We have solar farm owners in dry country asking for a robot that cleans a row of panels by itself. Their rows are one module high, laid landscape: 1,134 mm from lower to upper edge, frames 35 mm deep, cells in the middle 1,102 mm. Joints have gaps up to 40 mm and steps up to 12 mm, and the tilt goes up to 45 degrees. There's no water and no power out there. It has to clean the full width of the cells, stand on the frames and not the glass, notice the end of the row and come back. Anyone must be able to stop it with one push.

I want at least 15 m/min and four hours on a charge, outdoors from -20 to 70 °C, with the electrics to IP65. It should run in wind up to 10 m/s. Between runs it sits in a parking bay, which is somebody else's job; the bay holds it with one 12 mm bolt at each end, and it must stay there at 25 m/s. Two people carry it between rows, so 35 kg at most, and any handhold should take 150 N. Keep it within 250 mm past the module's edge at either end, 350 mm tall overall and 700 mm along the row with everything that sticks out, or it won't go in the bay.

We'd build about 300 a year. To sell at around $6,000 it has to cost us under $2,500 in parts and assembly, and I don't want more than $10,000 in tooling. How and where the pieces get made is up to you.

**Design reasoning**

I budget 29.5 kg, but adding up the pieces gives 33.2 kg, so the loads use the larger figure. At 45 degrees, 33.2 × 9.81 × 0.707 = 230 N pulls the robot down the slope, and as much presses it on to its wheels.

**Hanging on the frame's edge**

Four wheels run on the module frames. Flanged wheels would also hold the robot sideways, but a flange slides on the frame under those 230 N. I use separate upright rollers instead: 66 mm acetal on two sealed bearings each, two per end, 1,144 mm apart inside. That gives 5 mm of play each side. While one upper roller crosses a gap, its twin bears the full 230 N.

Skew is worse. If one end is held and the other pulls at rated torque, 84 N × 1,123 / 288 = 328 N lands on a roller; I design for 340 N. The brush pushes too, which can add 50 × 561 / 288 = 97 N, and on a 45 degree row half the weight adds 115 N. That makes about 540 N and raises the stresses below by 60 %, to about 106 MPa at most; 6061-T6 yields at about 240. The rollers' stainless spindles depend on their preload: loose, the 6.2 mm neck would see 540 × 18 / 23.4 = 415 MPa, so their tightening torque must be worked out before release. The 10 mm thick 6061 bracket is 30 mm deep at its lower screw. There, 340 N × 122 mm = 41.5 N·m gives about 47 MPa beside the thread hole; the 13 mm high arm below, 47.5 mm from the roller's push, sees the most, about 67 MPa at its screw hole. A gusset sawn from angle backs the bracket and takes its moment into the beam's end, past the wheel bearings.

A 90 mm wheel sinks 4.7 mm into a 40 mm gap. The axles are 220 mm apart, close to the least possible: at the brush's lowest setting, 5 mm remains between tyre and bristles. A longer base would ease the rollers, but plates and hood would grow with it, and there are only 1.8 kg to spare.

**Two ends that must stay square**

One motor with a shaft along the robot would keep the ends in step, but it couldn't take out skew once a tyre has slipped. Four wheel motors would need two more gearmotors and drivers than the cost aim likes. So each end has one 40 W gearmotor, 40:1, and one toothed belt to both its wheels; a gyro tells the controller which end lags.

Each motor gives 0.127 N·m × 40 × 0.75 = 3.8 N·m, or 84 N at the tyres, at 75 rpm, which is 21 m/min. The worst joint is a 12 mm step up behind a 40 mm gap, on a flat row. The front pair carries 163 N and meets the corner 44 degrees from vertical, so the four wheels need about 133 N together, of 169 N rated and 338 N at peak. A brush turning against them would add 3 / 0.06 = 50 N of drag and overload them, so the controller turns it the same way as the wheels, out and back.

At peak torque the belt pulls 7.6 / 0.0223 = 340 N, while the gearhead is rated for 250 N at 12 mm. A steady bearing beyond the pulley shares the pull. The motors point inward through the plates. Outboard, with plug, skin and handles, they would pass the 250 mm overhang.

**A brush that reaches the frames**

Without water, a soft nylon brush does the cleaning. A short brush shuttling up the module would need several strokes per position, so I use one full-width helical brush, 120 mm in diameter. Six bought sleeves sit on a 40 × 2 aluminium tube that sags only about 0.1 mm under a 2 kg brush. The sleeves are 178.5 mm long at 180 mm pitch, because at 70 °C each outgrows the tube by about 1.1 mm. Flared end tufts pass through arches in the inner plates and sweep 1,116 mm.

A 60 W motor, 20:1, turns it with 3 N·m at 150 rpm. The brush carriers slide 15 mm in slots to follow wear, and the motor rides on one of them, so the belt tension doesn't change.

**Telling a gap from an end**

At each side of the upper end, a lightly sprung arm carries a 58 mm roller along the module, just inside the frame. The worst joint, a 40 mm gap with the next module 12 mm lower, drops it 16 mm; the switch is set to let go at 21 mm and the arm stops at 29. On an upward step the corner pushes the roller back at 27 degrees above horizontal while the arm lies at 20, which leaves 7 degrees to lift it.

**Frame and skin without big tools**

At 300 a year, a moulded shell 1.5 m long would break the tooling limit. The frame is two stock 20 × 40 slotted profiles, sawn and tapped, between two pairs of laser-cut and milled plates. Hood and end covers are 1.5 mm 5052 sheet, laser-cut, bent or rolled, and powder coated. The hood in steel would add nearly 8 kg and take us to about 41 kg. Turned metal parts are 6061 or 303 stainless. The one mould is for the polyurethane tyres, moulded straight on to their hubs.

The handles don't pull on the skin: bent struts behind the covers carry them to the outer plates.

**Sun, battery and leads**

Contacts in the bay would need power that the rows don't have. A 30 W flexible panel on the hood charges a 25.6 V, 16 Ah lithium iron phosphate pack: 410 Wh / 60 W = 6.8 hours, and 4.1 at -20 °C, where about 60 % of the charge is left. Its 40 cells, 26 mm across, stand in six rows of up to seven, 189 × 162 mm, so a case of 220 × 180 mm holds them and the protection board, and its straps stay clear of the leads along the beams. Battery and control box lie side by side on the beams; stacked, they would bring the height to about 370 mm.

One IP65 box holds controller, three motor drivers and charger. Its sockets are coded so that a lead fits only its own within reach. The brush motor's lead is the only one that flexes with the brush height, in one wide bow of at least five diameters' radius. There is a stop button at each end, the two wired in series: either one drops the motor relay, and the wheel motors' spring brakes close.

Brakes alone don't survive a storm. Locked tyres hold 230 × 0.4 = 92 N on wet frames, while 25 m/s pushes with ½ × 1.2 × 25² × 0.43 m² = 160 N. So each outer plate has a tongue below with a 30 × 14 eye for the bay's bolt.

**Building it and getting back in**

Guard and beams come first, then each end as a built truck with its brush carrier, then brush and skirts. Wheel sets rise into open slots in the plates, and housings slide over their bearings. The motor pulleys have no flanges, so the belts slide on sideways before the steady plates go on. Guide rollers, belt guards, sensing arms, electrics and skin follow. A wheel set comes out downward the same way, without splitting the truck. The hood's leads let it lift 220 mm before anything is unplugged.

**Against the brief**

The row's end stops aren't in the model that follows, and they hold up its release.

- Cell width: to be tested. With the robot hanging 5 mm down, the brush reaches 553 mm from the module's middle on the short side, where 551 are needed; the frame's length tolerance, for which the brush floats 2 mm, can use that up. Worn end tufts will show here first, so the end sleeves need tufts that reach further.
- Weight on the frames: met where the frame's lip is at least 11 mm wide, since the tyre's crown stays 0.5 to 10.5 mm inside the module's edge. The lip's width has still to be asked of the buyer. The two sensing rollers do touch the glass, with only a spring behind them.
- Gaps, steps and tilt: to be tested. The torque is there, and the worst step needs a grip of about 0.41 with none of the brush's push counted; a brush turning against the wheels would make it 0.57 on a flat row and 0.64 at 45 degrees. Wet frames give about 0.4, so a wet step may still stop it. The rain sensor keeps it parked.
- Turning back at the row's end: missed until the row has end stops. The switch lets go 5 mm below the worst joint, which is to be tested, but only one arm looks ahead; should it stick, the robot falls off. So the row's open end needs fixed stops, one for each truck and clear of the arm's roller, that take the robot's impact at 21 m/min as well as the push of wheels and brush at peak torque, 338 + 100 = 438 N. What they clamp to, which part of the truck they meet and how they are cushioned has still to be worked out.
- Speed: met, 21 m/min where 15 are asked.
- Four hours: to be tested, 6.8 hours in the warm if the mean is 60 W. At -20 °C about 60 % of the charge leaves 410 × 0.6 / 60 = 4.1 hours, where a 10 Ah pack would leave 2.6. The pack is bought for discharge at up to 70 °C. In the cold it holds hardly any reserve, so the mean draw and the charge left there must be measured before it is ordered.
- -20 to 70 °C: to be tested. The pack charges only between 0 and 55 °C, so whether the panel can fill it on the hottest and coldest days must be worked out before release.
- IP65: to be tested as assembled. The bought electrics outside the box are ordered to IP65 or better, the panel's rear socket and the isolator's contact block included. The hood is open below.
- 10 m/s running: met between joints, where the drag is about 26 N and even wet tyres hold 92; at a joint it raises the grip needed at 45 degrees to about 0.53. With the brush turning against the wheels it would be about 0.8, more than dusty frames promise. Nothing on the robot senses a joint, so the brush turns the same way as the wheels for the whole run; its drag then pushes, but it throws the dust behind. Grip and cleaning are both to be tested that way.
- 25 m/s parked: the eyes take the drag, 80 N each, or about 1 MPa under a 12 mm bolt; lift and overturning are to be tested with the bay. A robot stranded on the row must be fetched or tethered before a storm.
- One-push stop: met, with a button at each end. A single one at the lower end would be out of reach from above; the second costs one more lead.
- Mass: to be weighed. 29.5 kg budgeted, 33.2 kg by the pieces, of which the pack is 4 kg. That is 1.8 under the limit.
- Handhold, 150 N: to be tested, above all at the struts' bent feet.
- Overhang 207 of 250 mm with side play, height 295 of 350 mm, 600 of 700 mm along the row with the arms swinging: met.
- Cost: not costed, neither the $2,500 a robot nor the $10,000 of tooling. Two wheel motors, stock profiles, sheet work and a single mould serve both, but pieces, assembly and mould must be quoted before release.

One trade-off remains. At peak torque a skewed robot would load a guide roller well beyond 540 N if the tyres grip, so the drivers' current limit holds each end to rated torque while the gyro reads skew. A skewed robot then has only 169 N for a joint, of which the worst takes 133.

design.py (build123d, millimetres) builds the pieces and their assembly, and ends with product, the parts list, where each made piece names the folder of its shop programs. Its other words: bodies: what moves as one, the first standing still; joins: how the copies of a body hold; joints: a tree, each at 0 in the pose drawn; holds_by: the pair that keeps a setting, or hand, or load; stops: copies that meet at the end of a range; couples: gears, screws, belts and cables; rolls: how it runs on the floor; cables: drawn only; order: each copy with the way it comes from, and how far; show: about six seconds of the product at work; along: threaded on before the wire is fixed; yearly: how many are made in a year; spec: the ratings, loads, sizes and flows of such a product; drives: what moves each axis; tools: tool points with their payload. Part 1 of 4:

FILE: design.py
"""Row-cleaning robot for one photovoltaic module in landscape: dry helical brush, two driven wheel trucks.

x runs along the robot (up the module), y along the row, z normal to the glass. Heights are given above the
running plane, the top of the module frame. Off the module the robot stands on its guide rollers, RUN lower.
"""
import math
from contextlib import contextmanager

from build123d import *


LEFT, RIGHT = -1, 1
RUN = 32                                    # running plane above the guide rollers' underside

# Hood and end covers
LENGTH, WIDTH, TOP, HEM = 1480, 360, 258, 50
SKIN, SKIN_BEND = 1.5, 1.5
SEAM, SEAM_GAP, TOP_GAP = 525, 1, 0.8
LEAN, CORNER = 15, 50                       # the end faces lean in toward the bottom
TAB_FROM, TAB_TO, TAB_DROP, TAB_PLAY = 552, 653, 22, 0.2
RELIEF, RELIEF_DEPTH = 1.5, 6
RETURN_X, RETURN_W, RETURN_RELIEF = 498, 20, 4.5           # the flange that stiffens each wall's lower edge
TAB_SCREW_X, TAB_SCREW_Z = 604, 246
HOOD_SCREW_X, HOOD_SCREW_Z, HOOD_SCREW_PITCH = 511, 188.5, 11
COVER_SCREW_Z = {LEFT: (86, 228), RIGHT: (150, 239)}
NICK_X, NICK_Z = 542, 250                   # cut-out at the covers' upper seam corner
NOTCH_X, NOTCH_Z = 578, 139                 # way out for the sensing arm
BUTTON_XS, BUTTON_Z, BUTTON_D, BEZEL_D = (-487, -448), 222, 25, 28
STRIP_L, STRIP_W, STRIP_T, STRIP_R, TAPE_T = 1116, 194, 3, 20, 1.2         # the tape under the panel
RAIN_AT, RAIN_D, RAIN_HEAD = (208, -71), 10, 14
JUNCTION_AT, JUNCTION_D, JUNCTION_H = (45, 42), 20, 14      # the panel's lead-out
HANDLE_Y, HANDLE_DOWN = 118, 95             # "down": along the end face from its top edge
HANDLE_L, HANDLE_H, HANDLE_W, HANDLE_GRIP, HANDLE_FOOT = 150, 40, 22, 6, 22
HANDLE_R, HANDLE_FILLET, HANDLE_PITCH, HANDLE_EDGE = 22, 6.5, 128, 1
HANDLE_BORE, HANDLE_SEAT = 11, 14           # counterbores for the screws
STRUT_T, STRUT_Y, STRUT_FOOT_W, STRUT_SEAT_W, STRUT_SCREW_Y, STRUT_SCREW_ZS = 2, 132, 22, 26, 144, (165, 205)
STRUT_HOLE_AT, STRUT_HOLE = (76, 174), 64
ISOLATOR_Y, ISOLATOR_DOWN, ISOLATOR_D = 0, 140, 22
STOP_Y, STOP_DOWN, STOP_D = -45, 138, 16
REAR_FITTINGS = {"Antenna": (BUTTON_XS[0], 10), "Charge inlet": (BUTTON_XS[1], 16)}     # on the far wall, opposite the buttons: x, thread

# Clearance holes, clinch nut holes and thread pitches
CLEAR = {3: 3.4, 4: 4.5, 5: 5.5, 6: 6.6, 8: 9}
PITCH = {3: 0.5, 4: 0.7, 5: 0.8, 6: 1, 8: 1.25}
COUNTERSINK = {4: 9}
CLINCH_HOLE, CLINCH_HOLE_M6, STANDOFF_D, LEAD_IN = 5.4, 8.75, 4.2, 0.5
PLATE_BREAK, SHEET_BREAK = 0.3, 0.25        # on the cut edges of pieces that are too large to tumble

# Frame
INNER_X, INNER_T, OUTER_X, OUTER_T = 532, 8, 585, 6
INNER_FACE, OUTER_FACE = INNER_X + INNER_T, OUTER_X + OUTER_T
COVER_SCREW_X = INNER_X + INNER_T / 2
INNER_W, INNER_TOP, OUTER_W, OUTER_TOP, PLATE_LOBE = 356.6, 256, 308, 255, 30
EAR_Z = {LEFT: 78, RIGHT: 141}                 # the inner plates reach the covers from here up
BEAM_Y, BEAM_Z, BEAM_W, BEAM_H, BEAM_CORE, BEAM_THREAD = 110, 115, 20, 40, 4.2, 22       # 2040 profile, slot 6
BEAM_TOP, BEAM_FOOT = BEAM_Z + BEAM_H / 2, BEAM_Z - BEAM_H / 2
SLOT_MOUTH, SLOT_LIP, SLOT_W, SLOT_DEPTH = 6.2, 1.8, 11, 6.5
POSTS = [(s * u, v) for u, v in ((72, 120), (110, 232)) for s in (-1, 1)]
POST_D, POST_PILOT, POST_SPIGOT, POST_SEAT, POST_THREAD = 16, 10, 2.5, 2.8, 13
BRACKET_T, BRACKET_H, BRACKET_LEG, BRACKET_FOOT, BRACKET_SCREW_Y = 2, 28, 29, 28, 160
GROMMET_D, GROMMET_BORE = 16, 12
END_WAYS = [(-70, 200), (70, 200)]
INNER_WINDOWS = [(121, 190, 58, 48), (58, 160, 44, 40), (62, 232, 48, 24)]       # in pairs: y, z, width, height
OUTER_WINDOWS = [(62, 160, 32, 40), (108, 192, 36, 40)]
OUTER_WAIST, OUTER_SHOULDER, OUTER_CROWN, EDGE_THREAD = 74, (122, 243), 50, 10
GUSSET_LEG, GUSSET_T, GUSSET_SKIM, GUSSET_H, GUSSET_Z = 50, 10, 0.5, 60, BEAM_Z + BEAM_W / 2      # angle 50 x 50 x 10 between the plates, in line with each beam
EYE_W, EYE_Z, EYE_SLOT, EYE_RIM = 50, -10, (30, 14), 8       # for the 12 mm bolt of the parking bay's latch, or a tether

# Wheels
WHEEL_D, WHEEL_W, WHEEL_X, WHEEL_Y, TYRE_T, TYRE_EDGE = 90, 35, 561.5, 110, 6, 2
AXLE_Z = WHEEL_D / 2
HUB_D, HUB_RIM, HUB_WEB, HUB_BORE, HUB_HOLE, HUB_PCD = WHEEL_D - 2 * TYRE_T, 4, 19, 16, 18, 48
SHAFT_D, BEARING_D, BEARING_W, SHOULDER_D, LIP_D = 15, 32, 9, 20, 28       # bearing 6002-2RS
HOUSING_D, HOUSING_L, HOUSING_FLANGE, SPIGOT_D, SPIGOT_L, HOUSING_PCD, END_PLAY = 54, 10, 6, 36, 3, 45, 0.2
AXLE_FLOAT = 0.4                            # the axle's outer rings slide in their housings, with this play to each lip
HOUSING_SCREWS, AXLE_SLOT = (90, 190, 350), BEARING_D + 1                   # a wheel set drops out through the slots, bearings and all
INNER_BEARING_X, OUTER_BEARING_X = INNER_X + 1 - BEARING_W, OUTER_FACE - 1
RING_L, SPACER_BORE, SLIP = 5, 15.2, 0.04
SHAFT_SEAT, BEARING_SEAT, SLIDING_SEAT = SHAFT_D + 0.01, BEARING_D - 0.02, BEARING_D + 0.02     # k5, N7 and H7
SLEEVE_L = OUTER_BEARING_X - WHEEL_X - HUB_WEB / 2
KEY_W, KEY_L, KEY_SINK, KEYWAY_RISE = 5, 16, 3, 2.3         # DIN 6885 A 5 x 5
PULLEY_X, PULLEY_W, BELT_W, BELT_T, BELT_PITCH = OUTER_BEARING_X + BEARING_W + RING_L, 21, 15, 2, 5
SHAFT_END_X, END_THREAD = PULLEY_X + PULLEY_W - 0.5, 16
WHEEL_TEETH, BRUSH_TEETH, WHEEL_BELT, BRUSH_BELT = 28, 20, 775, 320         # HTD 5M
SHIELD_T, SHIELD_BEND, SHIELD_GAP, SHIELD_NOTCH, SHIELD_KEY_HOLE = 1, 1.5, 7, (42, 13), 8      # the belt guard
SHIELD_FOOT, SHIELD_SIDE, SHIELD_SLOPE = (131, 16.5), [(134.5, 40), (134.5, 73)], [(133.5, 76), (30, 250)]      # where its flanges begin
SHIELD_POST_L, SHIELD_POSTS = 45, [(s * u, v) for u, v in ((66, 62), (56, 130)) for s in (-1, 1)]

# Gearmotors, 42 mm frame
MOTOR_D, MOTOR_PILOT, MOTOR_PCD, MOTOR_SHAFT, MOTOR_SHAFT_L = 42, 25, 35, 10, 30
WHEEL_MOTOR_L, BRUSH_MOTOR_L, MOTOR_WINDOW = 142, 135, 46   # the wheel motors' length takes in their brakes
WHEEL_MOTOR_Z = AXLE_Z + math.sqrt(((WHEEL_BELT - WHEEL_TEETH * BELT_PITCH) / 2 - WHEEL_Y) ** 2 - WHEEL_Y ** 2)
MOTOR_X, MOTOR_PULLEY_W, TENSION = 601, 17, 3              # the gearhead's face stands 13.5 from the belt's middle
MOUNT_T, MOUNT_H, MOUNT_WEB, MOUNT_CHANNEL, MOUNT_HUMP, MOUNT_SCREW_PITCH, MOUNT_EDGE = 5, 42, 4, MOTOR_D + 1, 64, 22, 8
STEADY_BEARING_D, STEADY_T, STEADY_RING = 22, 6, (MOTOR_SHAFT + 0.1, 13, 2)       # bearing 6900-2RS on the shaft's end, beyond the pulley and a ring
MOTOR_SHAFT_PLAY = 0.02                     # the shaft is h8: its steady bearing goes on by hand, and no press loads the gearhead
STEADY_X, STEADY_POST_L = MOTOR_X + MOTOR_SHAFT_L - STEADY_T, MOTOR_SHAFT_L - STEADY_T - MOUNT_WEB
STEADY_POSTS, STEADY_EDGE, STEADY_CHIN, STEADY_THREAD, STEADY_SEAT = [(-27, 15), (27, 15)], 6, (12, -16), 8, STEADY_BEARING_D + 0.02
SOCKET_D, SOCKET_L, SOCKET_THREAD = 12, 10, 7              # M12 x 1 sockets on the motors and the battery
ELBOW_Z, ELBOW_TOP, ELBOW_L, STRAIGHT_PLUG_L = 21, 28, 30, 46
MOUNT_FACE = OUTER_FACE + MOUNT_T
MOUNTS = {"Wheel": (OUTER_FACE, MOUNT_T, 42), "Brush": (MOUNT_FACE, 6.5, 38)}         # seat, thickness of the feet, screws clear of the belt

# Brush
BRUSH_D, BRUSH_Z, BRUSH_DOWN, BRUSH_UP = 120, 55, 10, 5
SLEEVES, SLEEVE_PITCH, SLEEVE_GAP, BRISTLE_HUB, BRISTLE_ROWS = 6, 180, 1.5, 50, 4      # a hub outgrows the core by 1.1 at 70 C
BRISTLE_L, BRUSH_REACH, ARCH_D = SLEEVE_PITCH - SLEEVE_GAP, 558, BRUSH_D + 6           # the end tufts reach through the inner plates to the module's frame
SLEEVE_TURN = 45                            # the forks pass between the rows when the brush is lowered
CORE_D, CORE_WALL, CORE_L, CORE_PILOT = 40, 2, SLEEVES * SLEEVE_PITCH, 3.4
PLUG_L, CORE_PIN, CORE_PIN_L, CORE_PIN_IN, COLLAR_L, NECK_D = 30, 6, 40, 15, 2, 24
FORK_X, FORK_D, FORK_L, FORK_DEPTH, TONGUE_T, FORK_PLAY = 546, 28, 27, 22, 10, 0.1
BRUSH_PIN_X, BRUSH_PIN_D, FORK_FLAT, BRUSH_FLOAT = 555, 8, 10.5, 2                     # the idle end floats, for the frame's length tolerance
BRUSH_BEARING_X = OUTER_BEARING_X - RING_L - BEARING_W
CARTRIDGE_D, CARTRIDGE_FLANGE, CARTRIDGE_FLANGE_T, CARTRIDGE_PCD = 40, 58, 5.5, 49
BRUSH_CENTRES = (BRUSH_BELT - BRUSH_TEETH * BELT_PITCH) / 2
BRUSH_MOTOR_Z = BRUSH_Z + BRUSH_CENTRES
CARRIER_W, CARRIER_SCREW_Y, CARRIER_SCREW_ZS, CARRIER_FOOT, IDLE_CARRIER_TOP = 92, 36, (85, 120), 30, 85
CARRIER_WINDOW, CARRIER_WINDOW_Z = (40, 38), 55

# Skirts
GUARD_T, GUARD_R, GUARD_Z, GUARD_W, GUARD_LIP_Z, GUARD_BEND, GUARD_SLOPE = 1, 67, 57, 284, 58, 1.5, 45
GUARD_L, GUARD_SCREW_XS = 2 * INNER_X - 2, (-480, -160, 160, 480)
SKIRT_L, SKIRT_T, SKIRT_FOOT, SKIRT_TOP, CLAMP_W, CLAMP_T = 1080, 2, 10, 75, 16, 2
SKIRT_SCREW_XS, SKIRT_SCREW_Z = (-500, -250, 0, 250, 500), 67

# Guide rollers
GUIDE_X, GUIDE_Y, GUIDE_D, GUIDE_H, GUIDE_EDGE = 605, 144, 66, 30, 6        # 5 clear of each side of a 1134 module
GUIDE_SHAFT, GUIDE_BEARING_D, GUIDE_BEARING_W, GUIDE_LIP = 10, 26, 8, 22    # bearing 6000-2RS
GUIDE_SEATS = (6, 21)                       # the bearings' undersides above the roller's
GUIDE_SEAT_D = GUIDE_BEARING_D - 0.1
GUIDE_SPACER = (14, 10.2, GUIDE_SEATS[1] - GUIDE_SEATS[0] - GUIDE_BEARING_W)          # between the inner rings: diameter, bore, length
STUD_D, STUD_L, STUD_COLLAR, STUD_COLLAR_L, STUD_FLATS = 8, 11, 15, 4, 13
SHOE_Z, SHOE_TOE, SHOE_HEEL, SHOE_CREST, SHOE_H, SHOE_W = 1, -17, 18, 6, 35, 20
HANGER_T, HANGER_W, HANGER_FOOT, HANGER_ARM, HANGER_TOP, HANGER_TIP = 10, 30, 24, 13, 153, 22
HANGER_SCREW_ZS, HANGER_THREAD = (GUSSET_Z - BEAM_W, GUSSET_Z + BEAM_W), 11
HANGER_SEAT, HANGER_RELIEF = GUSSET_Z - GUSSET_H / 2, 1     # below the gusset the bracket stands clear of the plate, and of the wheel's bearing in it
LUG_X, LUG_T, LUG_FOOT, LUG_RELIEF, JACK_Z, JACK_L, JACK_IN = 637, 8, 10, 1.5, 17, 42, 7       # the jack screw stands 9 to 17 out of the lug
SHOE_SCREW_X, SHOE_SCREW_Z, GUIDE_SET = 616.5, HANGER_FOOT + HANGER_ARM / 2, 4

# Sensing arms
PIVOT_Z, LEVER_RISE, ARM_UP, ARM_DOWN = 62, 38, 28, 17      # the pivot lies 18 degrees above the roller, which so climbs a 12 step behind a 40 gap
ARM_X, ARM_L, ARM_TAIL, ARM_DIP = 552, 90, 52, 45           # the bar, below and above the lever's outer screw
LEVER_T, EXTENSION_T, LEVER_W, LEVER_SCREWS = 3, 5, 12, (25, 50)
DOWEL_D, DOWEL_L, DOWEL_BODY, DOWEL_BODY_L = 6, 2.5, 9, 7   # two hollow dowels stand between lever and bar
LEVER_X = ARM_X + EXTENSION_T + DOWEL_BODY_L
FEELER_D, FEELER_W, FEELER_EDGE, FEELER_HUB, FEELER_BORE, FEELER_RECESS = 58, 9, 1.5, 6, 8.1, 14
BUSH_D, BUSH_L, BUSH_FLANGE, BUSH_FLANGE_T, BUSH_BORE = 8, 6.6, 13, 1.4, 4.2
SWITCH_T, SWITCH_W, SWITCH_L, SWITCH_HEAD, SWITCH_NOSE, SWITCH_BOSS = 28, 30, 80, 12, 12, (14, 12)
SWITCH_SCREW_ZS, SWITCH_SET, SWITCH_RECESS = (85, 125), 3, (9.5, 7)        # its slots set the height at which it lets go
SWITCH_X, PIVOT_Y = OUTER_FACE + HANGER_RELIEF, GUIDE_Y + (HANGER_T + SWITCH_T) / 2        # it lies flat on the guide bracket's side

# Battery and control box
BATTERY_X, BATTERY_L, BATTERY_W, BATTERY_H, BATTERY_SOCKET = 270, 220, 180, 76, (-46, 63)
TRAY_T, TRAY_W, TRAY_LIP, TRAY_WINDOW, STRAP_W, STRAP_PITCH = 2, 240, 18, (44, 104), 25, 130
PAD_L, PAD_W, PAD_T, PAD_R, PAD_SQUEEZE = 140, 24, 6, 3, 2
BOX_X, BOX_L, BOX_W, BOX_H, BOX_WALL, LID_H, BOX_FOOT, BOX_SCREW_X = -150, 300, 200, 85, 3, 15, 3, 120
BOX_POSTS = [(a * 141, b * 91) for a in (-1, 1) for b in (-1, 1)]
DECK_L, DECK_W, DECK_T, DECK_Z, STANDOFF_L, BOARD_T = 264, 180, 2, 7, 10, 1.6
DECK_WINDOW_RIM = 14
DECK_SCREWS = [(a * 125, b * 55) for a in (-1, 1) for b in (-1, 1)]
SOCKET_Z, LOW_SOCKET_Z, SEAL_T, SEAL_SQUEEZE, CLIP_XS, CLIP_RISE = 200, 174, 1.5, 0.3, (135, 397), 15
BULKHEAD_BACK, BULKHEAD_FLANGE, BULKHEAD_NECK = 9, 3, 9
# M8, M12 and SMA sockets, fitted from inside: fixing thread and its pitch, coupling thread and its pitch, the plug's length
M8, M12, SMA = (12, 1.5, 8, 1, 32), (16, 1.5, SOCKET_D, 1, STRAIGHT_PLUG_L), (6.35, 0.7, 6.35, 0.7, 20)
# Each has a coding of its own, so that a plug fits no other socket within its lead's reach; keys and contacts are not drawn
BULKHEADS = {"3-pole": M8, "4-pole": M8, "5-pole": M8, "6-pole": M8, "8-pole": M8, "A-coded": M12, "B-coded": M12, "T-coded": M12,
             "Power": M12, "Motor": M12, "8-pole motor": M12, "Coax": SMA}
BOX_SOCKETS = {"left motor": (LEFT, 42, SOCKET_Z, "Motor"), "brush motor": (LEFT, 70, SOCKET_Z, "8-pole motor"), "isolator": (LEFT, 14, SOCKET_Z, "Power"),
               "inlet": (LEFT, -21, SOCKET_Z, "4-pole"), "antenna": (LEFT, -48, SOCKET_Z, "Coax"),
               "power": (LEFT, -24, LOW_SOCKET_Z, "6-pole"), "start": (LEFT, -48, LOW_SOCKET_Z, "5-pole"), "stop": (LEFT, -72, LOW_SOCKET_Z, "8-pole"),
               "right motor": (RIGHT, 70, SOCKET_Z, "Motor"), "panel": (RIGHT, 42, SOCKET_Z, "T-coded"), "battery": (RIGHT, 14, SOCKET_Z, "Power"),
               "far switch": (RIGHT, -14, SOCKET_Z, "B-coded"), "rain": (RIGHT, -42, SOCKET_Z, "3-pole"), "near switch": (RIGHT, -70, SOCKET_Z, "A-coded"),
               "upper stop": (RIGHT, -42, LOW_SOCKET_Z, "8-pole")}
# The hood's leads are tied in pairs under its middle; the mounts' studs lie flush under the charging panel
TIES = {"buttons": (-370, -24), "far wall": (-370, 24), "roof": (90, 4)}
TIE_BORE, TIE_WALL, TIE_DROP, TIE_W, TIE_FOOT, TIE_STUD_Y, TIE_STUD_D, TIE_STUD_L = 9, 1.5, 8, 10, 3, 12, 4, 12
TIE_STUDS = [(x, y + TIE_STUD_Y) for x, y in TIES.values()]
VENT, VENT_D, GASKET_T = (RIGHT, -64, 168), 12, 1
CONTROLLER_AT, CONTROLLER_L, CONTROLLER_W = (-44, -36), 170, 100
DRIVER_AT = {"left motor": (-87, 54), "brush motor": (0, 54), "right motor": (87, 54)}
DRIVER_L, DRIVER_W, BOARD_EDGE = 84, 64, 5
CONTROLLER_HOLES = [(a * (CONTROLLER_L / 2 - BOARD_EDGE), b * (CONTROLLER_W / 2 - BOARD_EDGE)) for a in (-1, 0, 1) for b in (-1, 1)]
DRIVER_HOLES = [(a * (DRIVER_L / 2 - BOARD_EDGE), b * (DRIVER_W / 2 - BOARD_EDGE)) for a in (-1, 1) for b in (-1, 1)]
CHARGER_AT, CHARGER_L, CHARGER_W, CHARGER_H, CHARGER_SCREWS = (90, -36), 56, 70, 22, 82
XT30_PITCH, XT30_HOLE = 5, 1.8
# Each kind of board plug has one pin-out: those that differ have another series, gender or number of poles
PLUGS = {"Power plug": (10.2, 5.2, 20), "Isolator plug": (10.2, 5.2, 20), "Motor plug": (22.2, 9.6, 24), "Contact plug": (9.9, 4.5, 8),
         "Rain plug": (9.9, 5.8, 10), "Signal plug": (12.4, 5.8, 10), "Standby plug": (14.9, 5.8, 10), "Stop plug": (17.4, 5.8, 10)}
XT30_PLUGS = ("Power plug", "Isolator plug")
RADIO_AT, RADIO_JACK = (17, -38), (5.5, 4, 3.2)             # the module, and its antenna jack on it
CONTROLLER_PLUGS = {"battery": ("Power plug", -66, 36), "isolator": ("Isolator plug", -38, 36), "charger": ("Power plug", -20, 36), "inlet": ("Power plug", -72, 15),
                    "left motor power": ("Power plug", 30, 36), "brush motor power": ("Power plug", 48, 36), "right motor power": ("Power plug", 66, 36),
                    "power": ("Standby plug", -70, -2), "start": ("Contact plug", -70, -18), "stop": ("Stop plug", -66, -36),
                    "left motor link": ("Signal plug", 24, 12), "brush motor link": ("Signal plug", 44, 12), "right motor link": ("Signal plug", 64, 12),
                    "far switch": ("Contact plug", 72, -4), "rain": ("Rain plug", 72, -19), "near switch": ("Contact plug", 68, -35),
                    "upper stop": ("Stop plug", 46, -11)}
DRIVER_PLUGS = {"power": ("Power plug", -32, 13), "link": ("Signal plug", -22, -26), "motor": ("Motor plug", 16, 23)}

UP, DOWN = (Align.CENTER, Align.CENTER, Align.MIN), (Align.CENTER, Align.CENTER, Align.MAX)
CUT = Mode.SUBTRACT


# ---------------------------------------------------------------- shared features

def steps(*rows):
    """Half section of a turned piece: (diameter, from, to) along z."""
    with BuildSketch(Plane.XZ) as half:
        for d, z0, z1 in rows:
            with Locations((0, z0)):
                Rectangle(d / 2, z1 - z0, align=Align.MIN)
    return half.sketch


def rims(builder, d, *zs):
    """The circular edges of that diameter about z, at those heights."""
    return [e for e in builder.edges().filter_by(GeomType.CIRCLE)
            if abs(e.radius - d / 2) < 1e-3 and any((e.arc_center - Vector(0, 0, z)).length < 1e-3 for z in zs)]


def corners(builder, *points):
    return [v for v in builder.vertices() if any(math.hypot(v.X - x, v.Y - y) < 0.01 for x, y in points)]


def mirrored(half):
    """A symmetric outline from its right half, given from the bottom up."""
    return [*half, *[(-u, v) for u, v in reversed(half) if u]]


def drill_depth(size, depth):
    return depth + 3 * PITCH[size]


def blind_thread(size, depth):
    """A tapped hole down from z = 0, with the tap drill's run-on and point."""
    core, floor = (size - PITCH[size]) / 2, drill_depth(size, depth)
    with BuildPart() as hole:
        with BuildSketch(Plane.XZ):
            Polygon((0, 0), (0, -floor - core * math.tan(math.radians(31))), (core, -floor), (core, -depth), (size / 2, -depth), (size / 2, 0), align=None)
        revolve(axis=Axis.Z)
    return hole.part


def countersunk(size, depth):
    """A clearance hole down from z = 0, sunk 90 degrees for an ISO 10642 head."""
    mouth, hole_r = COUNTERSINK[size] / 2, CLEAR[size] / 2
    with BuildPart() as hole:
        with BuildSketch(Plane.XZ):
            Polygon((0, 0), (0, -depth), (hole_r, -depth), (hole_r, hole_r - mouth), (mouth, 0), align=None)
        revolve(axis=Axis.Z)
    return hole.part


def folded(points, thickness, radius, plane=Plane.XY):
    """Section of bent sheet along its middle line."""
    with BuildSketch(plane) as section:
        with BuildLine():
            FilletPolyline(*points, radius=[r + thickness / 2 for r in radius] if isinstance(radius, list) else radius + thickness / 2)
        trace(line_width=thickness)
    return section.sketch


def cut_edges(builder, thickness):
    """Where the two faces of a bent sheet meet its cut outline. Round holes stay square, for clinch nuts and screw heads."""
    narrow = [f for f in builder.faces() if 2 * f.area / sum(e.length for e in f.edges()) < 1.1 * thickness]
    edges = [e for f in narrow for e in f.edges() if not e.is_closed and e.length > 1.1 * thickness]
    return [e for e in edges if edges.count(e) == 1]


def polar(d, angles):
    return [(d / 2 * math.cos(math.radians(a)), d / 2 * math.sin(math.radians(a))) for a in angles]


def pulley_d(teeth):
    return teeth * BELT_PITCH / math.pi - 1.14


DIAGONALS = (45, 135, 225, 315)
MOUNT_SCREWS = {drive: [(a * y, b * MOUNT_SCREW_PITCH / 2) for a in (-1, 1) for b in (-1, 1)] for drive, (_, _, y) in MOUNTS.items()}
CARRIER_SCREWS = [(a * CARRIER_SCREW_Y, z) for a in (-1, 1) for z in CARRIER_SCREW_ZS]
AXLES = [(-WHEEL_Y, AXLE_Z), (WHEEL_Y, AXLE_Z)]
HOUSING_HOLES = [(u + a, v + b) for u, v in AXLES for a, b in polar(HOUSING_PCD, HOUSING_SCREWS)]
BEAM_HOLES = [(a * BEAM_Y, BEAM_Z + b * BEAM_W / 2) for a in (-1, 1) for b in (-1, 1)]
GUSSET_HOLES = [(a * BEAM_Y, GUSSET_Z + BEAM_W) for a in (-1, 1)]
HOOD_SCREW_ZS = (HOOD_SCREW_Z - HOOD_SCREW_PITCH / 2, HOOD_SCREW_Z + HOOD_SCREW_PITCH / 2)
BRACKET_HOLES = [(a * BRACKET_SCREW_Y, z) for a in (-1, 1) for z in HOOD_SCREW_ZS]
HANGER_HOLES = [(a * GUIDE_Y, z) for a in (-1, 1) for z in HANGER_SCREW_ZS]
PLATE_FOOT = AXLE_Z - PLATE_LOBE


# ---------------------------------------------------------------- skin

TAB_Y = WIDTH / 2 - SKIN - TAB_PLAY         # the tabs' outer faces, inside the end covers
FOLD = SKIN + SKIN_BEND


def hood_top():
    """The hood's flat top, as far as its bends begin."""
    with BuildSketch() as top:
        RectangleRounded(LENGTH, WIDTH, CORNER + 1)
        with GridLocations(0, WIDTH, 1, 2):
            Rectangle(2 * SEAM, 2 * FOLD, mode=CUT)
        with GridLocations(TAB_FROM + TAB_TO, WIDTH, 2, 2):
            Rectangle(TAB_TO - TAB_FROM, WIDTH - 2 * (TAB_Y - FOLD), mode=CUT)
        for x in (SEAM + RELIEF / 2, TAB_FROM - RELIEF / 2, TAB_TO + RELIEF / 2):
            with GridLocations(2 * x, WIDTH, 2, 2):
                SlotOverall(2 * RELIEF_DEPTH + RELIEF, RELIEF, rotation=90, mode=CUT)
        with Locations(RAIN_AT):
            Circle(RAIN_D / 2 + 0.25, mode=CUT)
        with Locations(JUNCTION_AT):
            Circle(JUNCTION_D / 2 + 1, mode=CUT)
        with Locations(*TIE_STUDS):
            Circle(TIE_STUD_D / 2, mode=CUT)
    return top.sketch


def make_hood():
    """One sheet: top, both side walls with their return flanges, and four tabs. Origin: the middle of the top face."""
    with BuildPart() as hood:
        extrude(hood_top(), -SKIN)
        for s in (-1, 1):
            for x0, x1, y, drop in ((-SEAM, SEAM, WIDTH / 2, TOP - HEM), (TAB_FROM, TAB_TO, TAB_Y, TAB_DROP), (-TAB_TO, -TAB_FROM, TAB_Y, TAB_DROP)):
                line = [(s * (y - 2 * FOLD), -SKIN / 2), (s * (y - SKIN / 2), -SKIN / 2), (s * (y - SKIN / 2), -drop)]
                extrude(folded(line, SKIN, SKIN_BEND, Plane.YZ.offset(x0)), x1 - x0, dir=(1, 0, 0))
        with BuildSketch(Plane.XZ):
            with Locations((0, HEM - TOP)):
                Rectangle(2 * RETURN_X, 2 * FOLD)
                with GridLocations(2 * RETURN_X + RELIEF, 0, 2, 1):
                    SlotOverall(2 * RETURN_RELIEF, RELIEF, rotation=90)
        extrude(amount=WIDTH, both=True, mode=CUT)
        for s in (-1, 1):
            y, z = s * (WIDTH - SKIN) / 2, HEM - TOP + SKIN / 2
            extrude(folded([(y, z + 2 * FOLD), (y, z), (s * (WIDTH / 2 - RETURN_W), z)], SKIN, SKIN_BEND, Plane.YZ), RETURN_X, both=True)
        with BuildSketch(Plane.XZ):
            with Locations(*[(s * HOOD_SCREW_X, z - TOP) for s in (-1, 1) for z in HOOD_SCREW_ZS]):
                Circle(CLEAR[4] / 2)
            with Locations(*[(s * TAB_SCREW_X, TAB_SCREW_Z - TOP) for s in (-1, 1)]):
                Circle(CLINCH_HOLE / 2)
        extrude(amount=WIDTH, both=True, mode=CUT)
        with BuildSketch(Plane.XZ):
            with Locations(*[(x, BUTTON_Z - TOP) for x in BUTTON_XS]):
                Circle(BUTTON_D / 2 + 0.15)
        extrude(amount=WIDTH, mode=CUT)
        with BuildSketch(Plane.XZ):
            for x, d in REAR_FITTINGS.values():
                with Locations((x, BUTTON_Z - TOP)):
                    Circle(d / 2 + 0.15)
        extrude(amount=-WIDTH, mode=CUT)
        chamfer(cut_edges(hood, SKIN), SHEET_BREAK)
    return hood.part


END_FACE = Rot(0, LEAN, 0)                  # x out of the end face, z up along it
COVER_TOP = TOP - SKIN - TOP_GAP


def cover_holes(side):
    """Holes of an end face: y in the cover's own frame, distance down the face, diameter."""
    holes = [(a * HANDLE_Y, HANDLE_DOWN + b * HANDLE_PITCH / 2, CLEAR[6]) for a in (-1, 1) for b in (-1, 1)]
    if side == LEFT:
        holes.append((-ISOLATOR_Y, ISOLATOR_DOWN, ISOLATOR_D + 0.4))
    return [*holes, (side * STOP_Y, STOP_DOWN, STOP_D + 0.3)]


def cover_screws(side):
    return [(TAB_SCREW_X, TAB_SCREW_Z), *[(COVER_SCREW_X, z) for z in COVER_SCREW_Z[side]]]


def cover_seam(side):
    """The cover's edge at the seam, from the top down: x, z."""
    x = SEAM + SEAM_GAP
    foot = [(x, NOTCH_Z), (NOTCH_X, NOTCH_Z), (NOTCH_X, HEM)] if side == RIGHT else [(x, HEM)]
    return [(NICK_X, COVER_TOP), (NICK_X, NICK_Z), (x, NICK_Z), *foot]


def end_cover(side):
    """A sheet wrapped round the end with two rolled corners. Origin: the middle of the end face's top edge."""
    side_view = Plane(origin=(-LENGTH / 2, 0, -TOP), x_dir=(1, 0, 0), z_dir=(0, -1, 0))
    with BuildPart() as cover:
        with BuildSketch(Plane(END_FACE)):
            with Locations((-WIDTH, 0)):
                RectangleRounded(2 * WIDTH, WIDTH, CORNER)
                RectangleRounded(2 * (WIDTH - SKIN), WIDTH - 2 * SKIN, CORNER - SKIN, mode=CUT)
        extrude(amount=TOP, both=True)
        with BuildSketch(side_view):
            Polygon(*cover_seam(side), (LENGTH, HEM), (LENGTH, COVER_TOP), align=None)
            with Locations(*cover_screws(side)):
                Circle(CLEAR[4] / 2, mode=CUT)
        extrude(amount=WIDTH, both=True, mode=Mode.INTERSECT)
        for y, down, d in cover_holes(side):
            with Locations(END_FACE * Pos(0, y, -down) * Rot(0, 90, 0)):
                Cylinder(d / 2, 4 * SKIN, mode=CUT)
        chamfer(cut_edges(cover, SKIN), SHEET_BREAK)
    return cover.part


def make_left_cover():
    return end_cover(LEFT)


def make_right_cover():
    return end_cover(RIGHT)


def handle_outline():
    with BuildSketch() as outline:
        Rectangle(HANDLE_L, HANDLE_H, align=(Align.CENTER, Align.MIN))
        fillet(outline.vertices().group_by(Axis.Y)[-1], HANDLE_R)
        RectangleRounded(HANDLE_L - 2 * HANDLE_FOOT, 2 * (HANDLE_H - HANDLE_GRIP), HANDLE_FILLET, mode=CUT)
    return outline.sketch


def make_handle():
    """Bridge handle: feet on y = 0."""
    with BuildPart() as handle:
        extrude(handle_outline(), HANDLE_W / 2, both=True)
        chamfer([e for f in handle.faces().filter_by(Axis.Z) for e in f.edges()], HANDLE_EDGE)
        with Locations(*[Pos(s * HANDLE_PITCH / 2, 0, 0) * Rot(-90, 0, 0) for s in (-1, 1)]):
            Cylinder(CLEAR[6] / 2, HANDLE_H, align=UP, mode=CUT)
            with Locations((0, 0, HANDLE_SEAT)):
                Cylinder(HANDLE_BORE / 2, HANDLE_H, align=UP, mode=CUT)
    return handle.part


def on_end_face(down, out):
    """x and z of a point that lies so far down an end face and so far out of it."""
    point = (Pos(LENGTH / 2, 0, TOP) * END_FACE * Pos(out, 0, -down)).position
    return point.X, point.Z


STRUT_FOLD, STRUT_FOOT = 2 * STRUT_T, (STRUT_SCREW_ZS[0] - 10, STRUT_SCREW_ZS[1] + 10)
STRUT_SEAT = (HANDLE_DOWN - HANDLE_L / 2, HANDLE_DOWN + HANDLE_L / 2)


def strut_web():
    """The strut's web between its two bends: x from the outer plate, y above the running plane."""
    far = [on_end_face(down, -SKIN - STRUT_FOLD - back) for down, back in ((STRUT_SEAT[1], 8), (STRUT_SEAT[1], 0), (STRUT_SEAT[0], 0), (STRUT_SEAT[0], 8))]
    with BuildSketch() as web:
        Polygon((STRUT_FOLD, STRUT_FOOT[0]), (STRUT_FOLD + 8, STRUT_FOOT[0]), *[(x - OUTER_FACE, z) for x, z in far],
                (STRUT_FOLD + 8, STRUT_FOOT[1]), (STRUT_FOLD, STRUT_FOOT[1]), align=None)
        with Locations(STRUT_HOLE_AT):
            Circle(STRUT_HOLE / 2, mode=CUT)
    return web.sketch


def make_handle_strut():
    """Z of sheet that carries a handle's load to the outer plate. Origin: on the plate's face and the web's outer face."""
    mid, lean = -STRUT_T / 2, Pos(LENGTH / 2 - OUTER_FACE, 0, TOP) * END_FACE * Pos(-SKIN)
    with BuildPart() as strut:
        with BuildSketch(Plane.XZ):
            add(strut_web())
        extrude(amount=STRUT_T)
        extrude(folded([(-mid, STRUT_FOOT_W), (-mid, mid), (STRUT_FOLD + 2, mid)], STRUT_T, STRUT_T, Plane.XY.offset(STRUT_FOOT[0])), STRUT_FOOT[1] - STRUT_FOOT[0], dir=(0, 0, 1))
        seat = Plane(lean).offset(-STRUT_SEAT[1])
        extrude(folded([(mid, -STRUT_SEAT_W), (mid, mid), (-STRUT_FOLD - 2, mid)], STRUT_T, STRUT_T, seat), HANDLE_L, dir=seat.z_dir)
        with Locations(*[Pos(0, STRUT_SCREW_Y - STRUT_Y, z) * Rot(0, 90, 0) for z in STRUT_SCREW_ZS]):
            Cylinder(CLEAR[5] / 2, 2 * STRUT_T, mode=CUT)
        with Locations(*[lean * Pos(0, HANDLE_Y - STRUT_Y, s * HANDLE_PITCH / 2 - HANDLE_DOWN) * Rot(0, 90, 0) for s in (-1, 1)]):
            Cylinder(CLINCH_HOLE_M6 / 2, 2 * STRUT_T, mode=CUT)
    return strut.part


def make_mirrored_handle_strut():
    with BuildPart() as strut:
        add(mirror(make_handle_strut(), Plane.XZ, mode=Mode.PRIVATE))
    return strut.part


BRACKET_LINE = [(-BRACKET_T / 2, -BRACKET_FOOT), (-BRACKET_T / 2, -BRACKET_T / 2), (-BRACKET_LEG, -BRACKET_T / 2)]


def make_hood_bracket():
    """Angle between inner plate (x = 0) and hood wall (y = 0)."""
    mid = -BRACKET_T / 2
    with BuildPart() as bracket:
        extrude(folded(BRACKET_LINE, BRACKET_T, BRACKET_T), BRACKET_H / 2, both=True)
        for z in (-HOOD_SCREW_PITCH / 2, HOOD_SCREW_PITCH / 2):
            with Locations((HOOD_SCREW_X - INNER_X, mid, z)):
                Cylinder(CLINCH_HOLE / 2, 2 * BRACKET_T, rotation=(90, 0, 0), mode=CUT)
            with Locations((mid, BRACKET_SCREW_Y - WIDTH / 2 + SKIN, z)):
                Cylinder(CLEAR[4] / 2, 2 * BRACKET_T, rotation=(0, 90, 0), mode=CUT)
    return bracket.part


# ---------------------------------------------------------------- frame

def beam_section():
    """20 x 40 profile with six 6 mm slots for M5 nuts; x across, y up."""
    slot = mirrored([(SLOT_MOUTH / 2, -1), (SLOT_MOUTH / 2, SLOT_LIP), (SLOT_W / 2, SLOT_LIP), (SLOT_W / 2, 3.4), (2.4, SLOT_DEPTH)])
    mouths = [Pos(0, -BEAM_H / 2), Pos(0, BEAM_H / 2) * Rot(0, 0, 180),
              *[Pos(a * BEAM_W / 2, b * BEAM_W / 2) * Rot(0, 0, a * 90) for a in (-1, 1) for b in (-1, 1)]]
    with BuildSketch() as section:
        RectangleRounded(BEAM_W, BEAM_H, 1.5)
        with Locations(*mouths):
            Polygon(*slot, align=None, mode=CUT)
        Polygon(*mirrored([(2.4, -6.5), (6.1, -2.8), (8.2, -2.8), (8.2, 2.8), (6.1, 2.8), (2.4, 6.5)]), align=None, mode=CUT)
        with GridLocations(0, BEAM_W, 1, 2):
            Circle(BEAM_CORE / 2, mode=CUT)
    return section.sketch


def make_beam():
    with BuildPart() as beam:
        extrude(beam_section(), INNER_X, both=True)
        for z, way in ((INNER_X, DOWN), (-INNER_X, UP)):
            with Locations((0, -BEAM_W / 2, z), (0, BEAM_W / 2, z)):
                Cylinder(5 / 2, BEAM_THREAD, align=way, mode=CUT)
    return beam.part


def motor_window(brush):
    """The opening that the gearmotors pass through, long enough for belt tension and brush height."""
    low, high = (BRUSH_MOTOR_Z - BRUSH_DOWN if brush else WHEEL_MOTOR_Z) - TENSION, WHEEL_MOTOR_Z + TENSION
    with BuildSketch() as window:
        with Locations((0, (low + high) / 2)):
            SlotCenterToCenter(high - low, MOTOR_WINDOW, rotation=90)
    return window.sketch


def axle_slots():
    """They open each housing's bore downward, narrower than its spigot."""
    with BuildSketch() as slots:
        with Locations(*AXLES):
            Rectangle(AXLE_SLOT, AXLE_Z, align=(Align.CENTER, Align.MAX))
    return slots.sketch


def toes(blank):
    return blank.vertices().filter_by_position(Axis.Y, 0, PLATE_FOOT + 6)


def inner_blank(side):
    """The inner plate as the laser leaves it; x across the robot, y above the running plane."""
    lobe, edge = WHEEL_Y + PLATE_LOBE, INNER_W / 2
    half = [(lobe, PLATE_FOOT), (lobe, EAR_Z[side]), (edge, EAR_Z[side]), (edge, INNER_TOP)]
    with BuildSketch() as blank:
        Polygon(*mirrored(half), align=None)
        fillet(corners(blank, *mirrored(half[:1])), PLATE_LOBE)
        fillet(corners(blank, *mirrored(half[1:])), 2)
        with Locations((0, PLATE_FOOT)):
            SlotCenterToCenter(2 * (BRUSH_Z + BRUSH_UP - PLATE_FOOT), ARCH_D, rotation=90, mode=CUT)
        add(axle_slots(), mode=CUT)
        fillet(toes(blank), 2)
        add(motor_window(side == LEFT), mode=CUT)
        for u, v, width, height in INNER_WINDOWS:
            with Locations((-u, v), (u, v)):
                RectangleRounded(width, height, 10, mode=CUT)
        with Locations(*END_WAYS):
            Circle(GROMMET_D / 2, mode=CUT)
    return blank.sketch


def bored(blank):
    """A truck plate's outline and openings, with its housing bores."""
    with BuildSketch() as outline:
        add(blank)
        with Locations(*AXLES):
            Circle(SPIGOT_D / 2, mode=CUT)
    return outline.sketch


def inner_plate(side):
    with BuildPart() as plate:
        extrude(bored(inner_blank(side)), INNER_T)
        chamfer([e for f in plate.faces().filter_by(Axis.Z) for e in f.edges()], PLATE_BREAK)
        for holes, d in ((POSTS, CLEAR[6]), (BEAM_HOLES, CLEAR[5]), (GUSSET_HOLES, 5), (HOUSING_HOLES + BRACKET_HOLES, 4)):
            with Locations(*holes):
                Cylinder(d / 2, INNER_T, align=UP, mode=CUT)
        with Locations(*[(u, v, INNER_T) for u, v in POSTS]):
            Cylinder(POST_PILOT / 2, POST_SEAT, align=DOWN, mode=CUT)
        with Locations(*[Pos(s * INNER_W / 2, z, INNER_T / 2) * Rot(0, s * 90, 0) for s in (-1, 1) for z in COVER_SCREW_Z[side]]):
            add(blind_thread(4, EDGE_THREAD), mode=CUT)
    return plate.part


def make_left_inner_plate():
    return inner_plate(LEFT)


def make_right_inner_plate():
    return inner_plate(RIGHT)


def outer_blank():
    lobe, edge = WHEEL_Y + PLATE_LOBE, OUTER_W / 2
    half = [(lobe, PLATE_FOOT), (lobe, AXLE_Z + 10), (edge, OUTER_WAIST), (edge, STRUT_FOOT[1] + 3), OUTER_SHOULDER, (OUTER_CROWN, OUTER_TOP)]
    with BuildSketch() as blank:
        Polygon(*mirrored(half), align=None)
        fillet(corners(blank, *mirrored([half[0]])), PLATE_LOBE)
        fillet(corners(blank, *mirrored(half[2:])), 8)
        add(axle_slots(), mode=CUT)
        fillet(toes(blank), 2)
        with Locations((0, EYE_Z)):
            RectangleRounded(EYE_W, EYE_SLOT[1] + 2 * EYE_RIM, EYE_RIM + 2)
            Rectangle(EYE_W, PLATE_FOOT - EYE_Z, align=(Align.CENTER, Align.MIN))
            SlotOverall(*EYE_SLOT, mode=CUT)
        fillet(corners(blank, *mirrored([(EYE_W / 2, PLATE_FOOT)])), EYE_RIM)
        with Locations((0, BRUSH_Z + (BRUSH_UP - BRUSH_DOWN) / 2)):
            SlotCenterToCenter(BRUSH_UP + BRUSH_DOWN + 1, CARTRIDGE_D + 0.5, rotation=90, mode=CUT)
        add(motor_window(True), mode=CUT)
        for u, v, width, height in OUTER_WINDOWS:
            with Locations((-u, v), (u, v)):
                RectangleRounded(width, height, 8, mode=CUT)
        with Locations(*END_WAYS):
            Circle(GROMMET_D / 2, mode=CUT)
    return blank.sketch


OUTER_BOLTS = BEAM_HOLES + GUSSET_HOLES + HANGER_HOLES
OUTER_M5 = CARRIER_SCREWS + [(a * STRUT_SCREW_Y, z) for a in (-1, 1) for z in STRUT_SCREW_ZS] + [(u, WHEEL_MOTOR_Z + v) for u, v in MOUNT_SCREWS["Wheel"]]


def make_outer_plate():
    with BuildPart() as plate:
        extrude(bored(outer_blank()), OUTER_T)
        chamfer([e for f in plate.faces().filter_by(Axis.Z) for e in f.edges()], PLATE_BREAK)
        for holes, d in ((POSTS, CLEAR[6]), (OUTER_BOLTS, CLEAR[5]), (OUTER_M5, 5), (HOUSING_HOLES + SHIELD_POSTS, 4)):
            with Locations(*holes):
                Cylinder(d / 2, OUTER_T, align=UP, mode=CUT)
        with Locations(*POSTS):
            Cylinder(POST_PILOT / 2, POST_SEAT, align=UP, mode=CUT)
    return plate.part


POST_L = OUTER_X - INNER_FACE


def make_plate_spacer():
    """Its spigots set the two plates' bearing bores in line."""
    end, pilot = POST_L / 2 + POST_SPIGOT, POST_PILOT - SLIP
    with BuildPart() as post:
        revolve(steps((pilot, -end, end), (POST_D, -POST_L / 2, POST_L / 2)), Axis.Z)
        chamfer(rims(post, pilot, -end, end), LEAD_IN)
        with Locations(Pos(0, 0, end), Pos(0, 0, -end) * Rot(180, 0, 0)):
            add(blind_thread(6, POST_THREAD), mode=CUT)
    return post.part


GUSSET_FLANGE = GUSSET_T - GUSSET_SKIM
GUSSET_WEB_HOLES = [(0, 0, k * BEAM_W) for k in (-1, 0, 1)]
GUSSET_FLANGE_HOLES = [(0, GUIDE_Y - BEAM_Y, z - GUSSET_Z) for z in HANGER_SCREW_ZS]


def make_truck_gusset():
    """Its flange backs a guide bracket, and its web takes the roller's moment past both wheel bearings into the beam's end.
    Origin: on the outer plate's inner face, in line with the web's middle bolt; x points to the inner plate."""
    with BuildPart() as gusset:
        with BuildSketch():
            with Locations((0, -GUSSET_T / 2)):
                Rectangle(POST_L, GUSSET_T, align=Align.MIN)
                Rectangle(GUSSET_FLANGE, GUSSET_LEG, align=Align.MIN)
        extrude(amount=GUSSET_H / 2, both=True)
        with Locations(*[Pos(*at) * Rot(0, 90, 0) for at in GUSSET_WEB_HOLES + GUSSET_FLANGE_HOLES]):
            Cylinder(CLEAR[5] / 2, POST_L, align=UP, mode=CUT)
    return gusset.part


def guard_line():
    """The guard's middle line across the robot, and the inside radius of each bend."""
    lip, wing, slope = (GUARD_W - GUARD_T) / 2, BEAM_FOOT - GUARD_T / 2, math.radians(GUARD_SLOPE)
    apex = GUARD_Z + (GUARD_R + GUARD_T / 2) / math.cos(slope)
    half = [(lip, GUARD_LIP_Z), (lip, wing), ((apex - wing) / math.tan(slope), wing), (0, apex)]
    return mirrored(half)[::-1], [GUARD_BEND, GUARD_BEND, GUARD_R, GUARD_BEND, GUARD_BEND]


def make_brush_guard():
    """Dust hood over the brush, with a wing under each beam and a lip for each skirt."""
    line, radii = guard_line()
    with BuildPart() as guard:
        extrude(folded(line, GUARD_T, radii, Plane.YZ), GUARD_L / 2, both=True)
        with Locations(*[(x, s * BEAM_Y, BEAM_FOOT) for x in GUARD_SCREW_XS for s in (-1, 1)]):
            Cylinder(CLEAR[5] / 2, 4 * GUARD_T, mode=CUT)
        with Locations(*[(x, 0, SKIRT_SCREW_Z) for x in SKIRT_SCREW_XS]):
            Cylinder(CLINCH_HOLE / 2, 2 * GUARD_W, rotation=(90, 0, 0), mode=CUT)
        chamfer(cut_edges(guard, GUARD_T), SHEET_BREAK)
    return guard.part


def skirt_strip(low, high, thickness):
    with BuildPart() as strip:
        with BuildSketch():
            with Locations((0, (low + high) / 2)):
                RectangleRounded(SKIRT_L, high - low, 2)
            with Locations(*[(x, 0) for x in SKIRT_SCREW_XS]):
                Circle(5 / 2, mode=CUT)
        extrude(amount=thickness)
    return strip.part

def make_skirt():
    return skirt_strip(SKIRT_FOOT - SKIRT_SCREW_Z, SKIRT_TOP - SKIRT_SCREW_Z, SKIRT_T)


def make_skirt_clamp():
    return skirt_strip(-CLAMP_W / 2, CLAMP_W / 2, CLAMP_T)


# ---------------------------------------------------------------- wheel drive

HOUSING_FLOOR = BEARING_W - 1 + AXLE_FLOAT


def make_bearing_housing():
    """It slides over the bearing, which is pressed on the axle beforehand."""
    with BuildPart() as housing:
        revolve(steps((SPIGOT_D - SLIP, -SPIGOT_L, 0), (HOUSING_D, 0, HOUSING_FLANGE), (SPIGOT_D, 0, HOUSING_L)), Axis.Z)
        revolve(steps((SLIDING_SEAT, -SPIGOT_L, HOUSING_FLOOR), (LIP_D, 0, HOUSING_L)), Axis.Z, mode=CUT)
        chamfer(rims(housing, SPIGOT_D - SLIP, -SPIGOT_L) + rims(housing, SLIDING_SEAT, -SPIGOT_L) + rims(housing, SPIGOT_D, HOUSING_L) + rims(housing, HOUSING_D, HOUSING_FLANGE), LEAD_IN)
        with Locations(*polar(HOUSING_PCD, HOUSING_SCREWS)):
            Cylinder(CLEAR[4] / 2, HOUSING_FLANGE, align=UP, mode=CUT)
    return housing.part


def keyseat(d, z):
    """Seat for a 5 x 5 key on the +x side of a shaft along z."""
    with BuildPart() as seat:
        with BuildSketch(Plane.YZ.offset(d / 2 - KEY_SINK)):
            with Locations((0, z)):
                SlotOverall(KEY_L, KEY_W, rotation=90)
        extrude(amount=KEY_W)
    return seat.part


AXLE_L = SHAFT_END_X - INNER_BEARING_X
AXLE_KEYS = ((HUB_BORE, WHEEL_X - INNER_BEARING_X), (SHAFT_D, PULLEY_X + PULLEY_W / 2 - INNER_BEARING_X))


def make_axle():
    """Origin: the inner bearing's inboard face."""
    hub, seat = WHEEL_X - HUB_WEB / 2 - INNER_BEARING_X, OUTER_BEARING_X + BEARING_W - INNER_BEARING_X
    with BuildPart() as axle:
        revolve(steps((SHAFT_SEAT, 0, seat), (SHOULDER_D, BEARING_W, hub), (HUB_BORE - SLIP, hub, hub + HUB_WEB - 0.5), (SHAFT_D - SLIP, seat, AXLE_L)), Axis.Z)
        chamfer(rims(axle, SHAFT_SEAT, 0) + rims(axle, SHAFT_D - SLIP, AXLE_L), LEAD_IN)
        chamfer(rims(axle, HUB_BORE - SLIP, hub + HUB_WEB - 0.5), 0.3)
        for d, z in AXLE_KEYS:
            add(keyseat(d, z), mode=CUT)
        with Locations((0, 0, AXLE_L)):
            add(blind_thread(6, END_THREAD), mode=CUT)
    return axle.part


def distance_piece(d, bore, length):
    with BuildPart() as ring:
        Cylinder(d / 2, length, align=UP)
        Hole(bore / 2)
    return ring.part


def make_spacer_ring():
    return distance_piece(SHOULDER_D, SPACER_BORE, RING_L)


def make_axle_sleeve():
    return distance_piece(SHOULDER_D, SPACER_BORE, SLEEVE_L)


HUB_HOLES = polar(HUB_PCD, range(30, 360, 60))


def make_wheel_hub():
    """The rim is knurled, to key the tyre."""
    recess = HUB_D - 2 * HUB_RIM
    with BuildPart() as hub:
        Cylinder(HUB_D / 2, WHEEL_W)
        revolve(steps((recess, -WHEEL_W / 2, -HUB_WEB / 2), (HUB_BORE, -HUB_WEB / 2, HUB_WEB / 2), (recess, HUB_WEB / 2, WHEEL_W / 2)), Axis.Z, mode=CUT)
        chamfer(rims(hub, HUB_BORE, -HUB_WEB / 2, HUB_WEB / 2) + rims(hub, recess, -WHEEL_W / 2, WHEEL_W / 2), LEAD_IN)
        with Locations(*HUB_HOLES):
            Hole(HUB_HOLE / 2)
        Box(HUB_BORE / 2 + KEYWAY_RISE, KEY_W, WHEEL_W, align=(Align.MIN, Align.CENTER, Align.CENTER), mode=CUT)
    return hub.part


def make_tyre():
    """Polyurethane moulded on the hub, drafted both ways from its middle."""
    edge = WHEEL_D / 2 - WHEEL_W / 2 * math.tan(math.radians(1))
    with BuildPart() as tyre:
        with BuildSketch(Plane.XZ) as half:
            Polygon((HUB_D / 2, -WHEEL_W / 2), (edge, -WHEEL_W / 2), (WHEEL_D / 2, 0), (edge, WHEEL_W / 2), (HUB_D / 2, WHEEL_W / 2), align=None)
            fillet(corners(half, (edge, -WHEEL_W / 2), (edge, WHEEL_W / 2)), TYRE_EDGE)
        revolve(axis=Axis.Z)
    return tyre.part


def mount_outline(drive):
    with BuildSketch() as outline:
        RectangleRounded(2 * (MOUNTS[drive][2] + MOUNT_EDGE), MOUNT_H, 5)
    return outline.sketch


def motor_plate(drive):
    """A bridge that brings the gearhead close under its pulley; its slots tension the belt. Origin: the gearhead's face."""
    seat, foot, screw_y = MOUNTS[drive]
    back = seat - MOTOR_X
    with BuildPart() as plate:
        with BuildSketch(Plane.XY.offset(back)):
            add(mount_outline(drive))
            Circle(MOTOR_PILOT / 2, mode=CUT)
            with Locations(*MOUNT_SCREWS[drive]):
                SlotCenterToCenter(2 * TENSION, CLEAR[5], rotation=90, mode=CUT)
        extrude(amount=MOUNT_WEB - back)
        Box(MOUNT_CHANNEL, MOUNT_H, -back, align=DOWN, mode=CUT)
        with Locations(*[(s * (MOUNT_HUMP + screw_y) / 2, 0, back + foot) for s in (-1, 1)]):
            Box(screw_y, MOUNT_H, MOUNT_WEB - back, align=UP, mode=CUT)
        with Locations(*[(x, y, MOUNT_WEB) for x, y in polar(MOTOR_PCD, DIAGONALS)]):
            add(countersunk(4, MOUNT_WEB), mode=CUT)
        with Locations(*STEADY_POSTS):
            Hole(5 / 2)
    return plate.part


def make_motor_plate():
    return motor_plate("Wheel")


def make_brush_motor_plate():
    return motor_plate("Brush")


def steady_blank():
    y, z = STEADY_POSTS[1]
    with BuildSketch() as blank:
        Polygon(*mirrored([STEADY_CHIN, (y + STEADY_EDGE, z - STEADY_EDGE), (y + STEADY_EDGE, z + STEADY_EDGE)]), align=None)
        fillet(blank.vertices(), STEADY_EDGE)
    return blank.sketch


def make_steady_plate():
    """It holds the bearing beyond a gearmotor's pulley. It centres itself on that bearing before its screws are tightened and the belt is tensioned."""
    with BuildPart() as plate:
        extrude(steady_blank(), STEADY_T)
        Hole(STEADY_SEAT / 2)
        chamfer(rims(plate, STEADY_SEAT, 0, STEADY_T), LEAD_IN)
        with Locations(*STEADY_POSTS):
            Hole(CLEAR[5] / 2)
    return plate.part


SHIELD_OUTLINE = mirrored([SHIELD_FOOT, *SHIELD_SIDE, *SHIELD_SLOPE])


def shield_flanges():
    """Each flange's frame (x outward, y along its bend), its length, and where along it the notch over the motor plate's screw begins."""
    for k, notched_end in ((-1, None), (1, None), (3, 1), (5, 0), (7, None)):
        a, b = Vector(SHIELD_OUTLINE[k]), Vector(SHIELD_OUTLINE[k + 1])
        length = (b - a).length
        yield Plane(a, (b - a).cross(Vector(0, 0, 1)), (0, 0, 1)).location, length, None if notched_end is None else notched_end * (length - SHIELD_NOTCH[0])


def shield_wall():
    with BuildSketch() as face:
        Polygon(*SHIELD_OUTLINE, align=None)
        with Locations(*SHIELD_POSTS):
            Circle(CLEAR[4] / 2, mode=CUT)
        with Locations(*CARRIER_SCREWS):
            Circle(SHIELD_KEY_HOLE / 2, mode=CUT)
    return face.sketch


def make_belt_guard():
    """A pan over both belts that keeps fingers and leads out; a key reaches the carrier's screws through it. Origin: on the outer plate's face, in the running plane."""
    wall_z, out = SHIELD_POST_L + SHIELD_T / 2, SHIELD_BEND + SHIELD_T / 2
    with BuildPart() as guard:
        with BuildSketch(Plane.XY.offset(SHIELD_POST_L)):
            add(shield_wall())
        extrude(amount=SHIELD_T)
        chamfer(cut_edges(guard, SHIELD_T), SHEET_BREAK)
        for at, length, notch in shield_flanges():
            across = Plane(at * Plane.XZ.location)
            with BuildPart() as flange:
                extrude(folded([(-0.5, wall_z), (out, wall_z), (out, SHIELD_GAP)], SHIELD_T, SHIELD_BEND, across), length, dir=-across.z_dir)
                if notch is not None:
                    with Locations(at * Pos(0, notch)):
                        Box(2 * out, *SHIELD_NOTCH, align=Align.MIN, mode=CUT)
                chamfer(cut_edges(flange, SHIELD_T), SHEET_BREAK)
    return guard.part


# ---------------------------------------------------------------- brush

def carrier_blank(driven):
    """Origin: the brush's axis. The slots give the brush its height."""
    top = BRUSH_CENTRES + MOUNT_H / 2 if driven else IDLE_CARRIER_TOP
    with BuildSketch() as blank:
        with Locations((0, (top - CARRIER_FOOT) / 2)):
            RectangleRounded(CARRIER_W, top + CARRIER_FOOT, 10)
        with Locations(*[(u, v - BRUSH_Z + (BRUSH_DOWN - BRUSH_UP) / 2) for u, v in CARRIER_SCREWS]):
            SlotCenterToCenter(BRUSH_UP + BRUSH_DOWN - (CLEAR[5] - 5), CLEAR[5], rotation=90, mode=CUT)
        with Locations((0, CARRIER_WINDOW_Z)):
            RectangleRounded(*CARRIER_WINDOW, 8, mode=CUT)
        if driven:
            with Locations((0, BRUSH_CENTRES)):
                SlotCenterToCenter(2 * TENSION, MOTOR_WINDOW, rotation=90, mode=CUT)
                Rectangle(MOTOR_WINDOW, MOUNT_H, align=(Align.CENTER, Align.MIN), mode=CUT)
    return blank.sketch


def carrier_threads(driven):
    return polar(CARTRIDGE_PCD, DIAGONALS), [(u, v + BRUSH_CENTRES) for u, v in MOUNT_SCREWS["Brush"] if driven]


def carrier(driven):
    with BuildPart() as plate:
        extrude(carrier_blank(driven), MOUNT_T)
        Hole(CARTRIDGE_D / 2)
        for holes, size in zip(carrier_threads(driven), (4, 5)):
            if holes:
                with Locations(*holes):
                    Hole(size / 2)
    return plate.part


def make_drive_carrier():
    return carrier(True)


def make_idle_carrier():
    return carrier(False)


def make_brush_housing():
    """Two bearings either side of a shoulder. Origin: the face that seats on the carrier."""
    back, body = BRUSH_BEARING_X - MOUNT_FACE, CARTRIDGE_D - SLIP
    with BuildPart() as housing:
        revolve(steps((body, back, 0), (CARTRIDGE_FLANGE, 0, CARTRIDGE_FLANGE_T)), Axis.Z)
        revolve(steps((BEARING_SEAT, back, back + BEARING_W + END_PLAY / 2), (LIP_D, back, 0),
                      (BEARING_SEAT, OUTER_BEARING_X - MOUNT_FACE - END_PLAY / 2, CARTRIDGE_FLANGE_T)), Axis.Z, mode=CUT)
        chamfer(rims(housing, body, back) + rims(housing, BEARING_SEAT, back, CARTRIDGE_FLANGE_T) + rims(housing, CARTRIDGE_FLANGE, CARTRIDGE_FLANGE_T), LEAD_IN)
        with Locations(*polar(CARTRIDGE_PCD, DIAGONALS)):
            Cylinder(CLEAR[4] / 2, CARTRIDGE_FLANGE_T, align=UP, mode=CUT)
    return housing.part


FORK_GAP, FORK_PIN = TONGUE_T + FORK_PLAY, BRUSH_PIN_X - FORK_X
SPINDLE_KEY = PULLEY_X + PULLEY_W / 2 - FORK_X
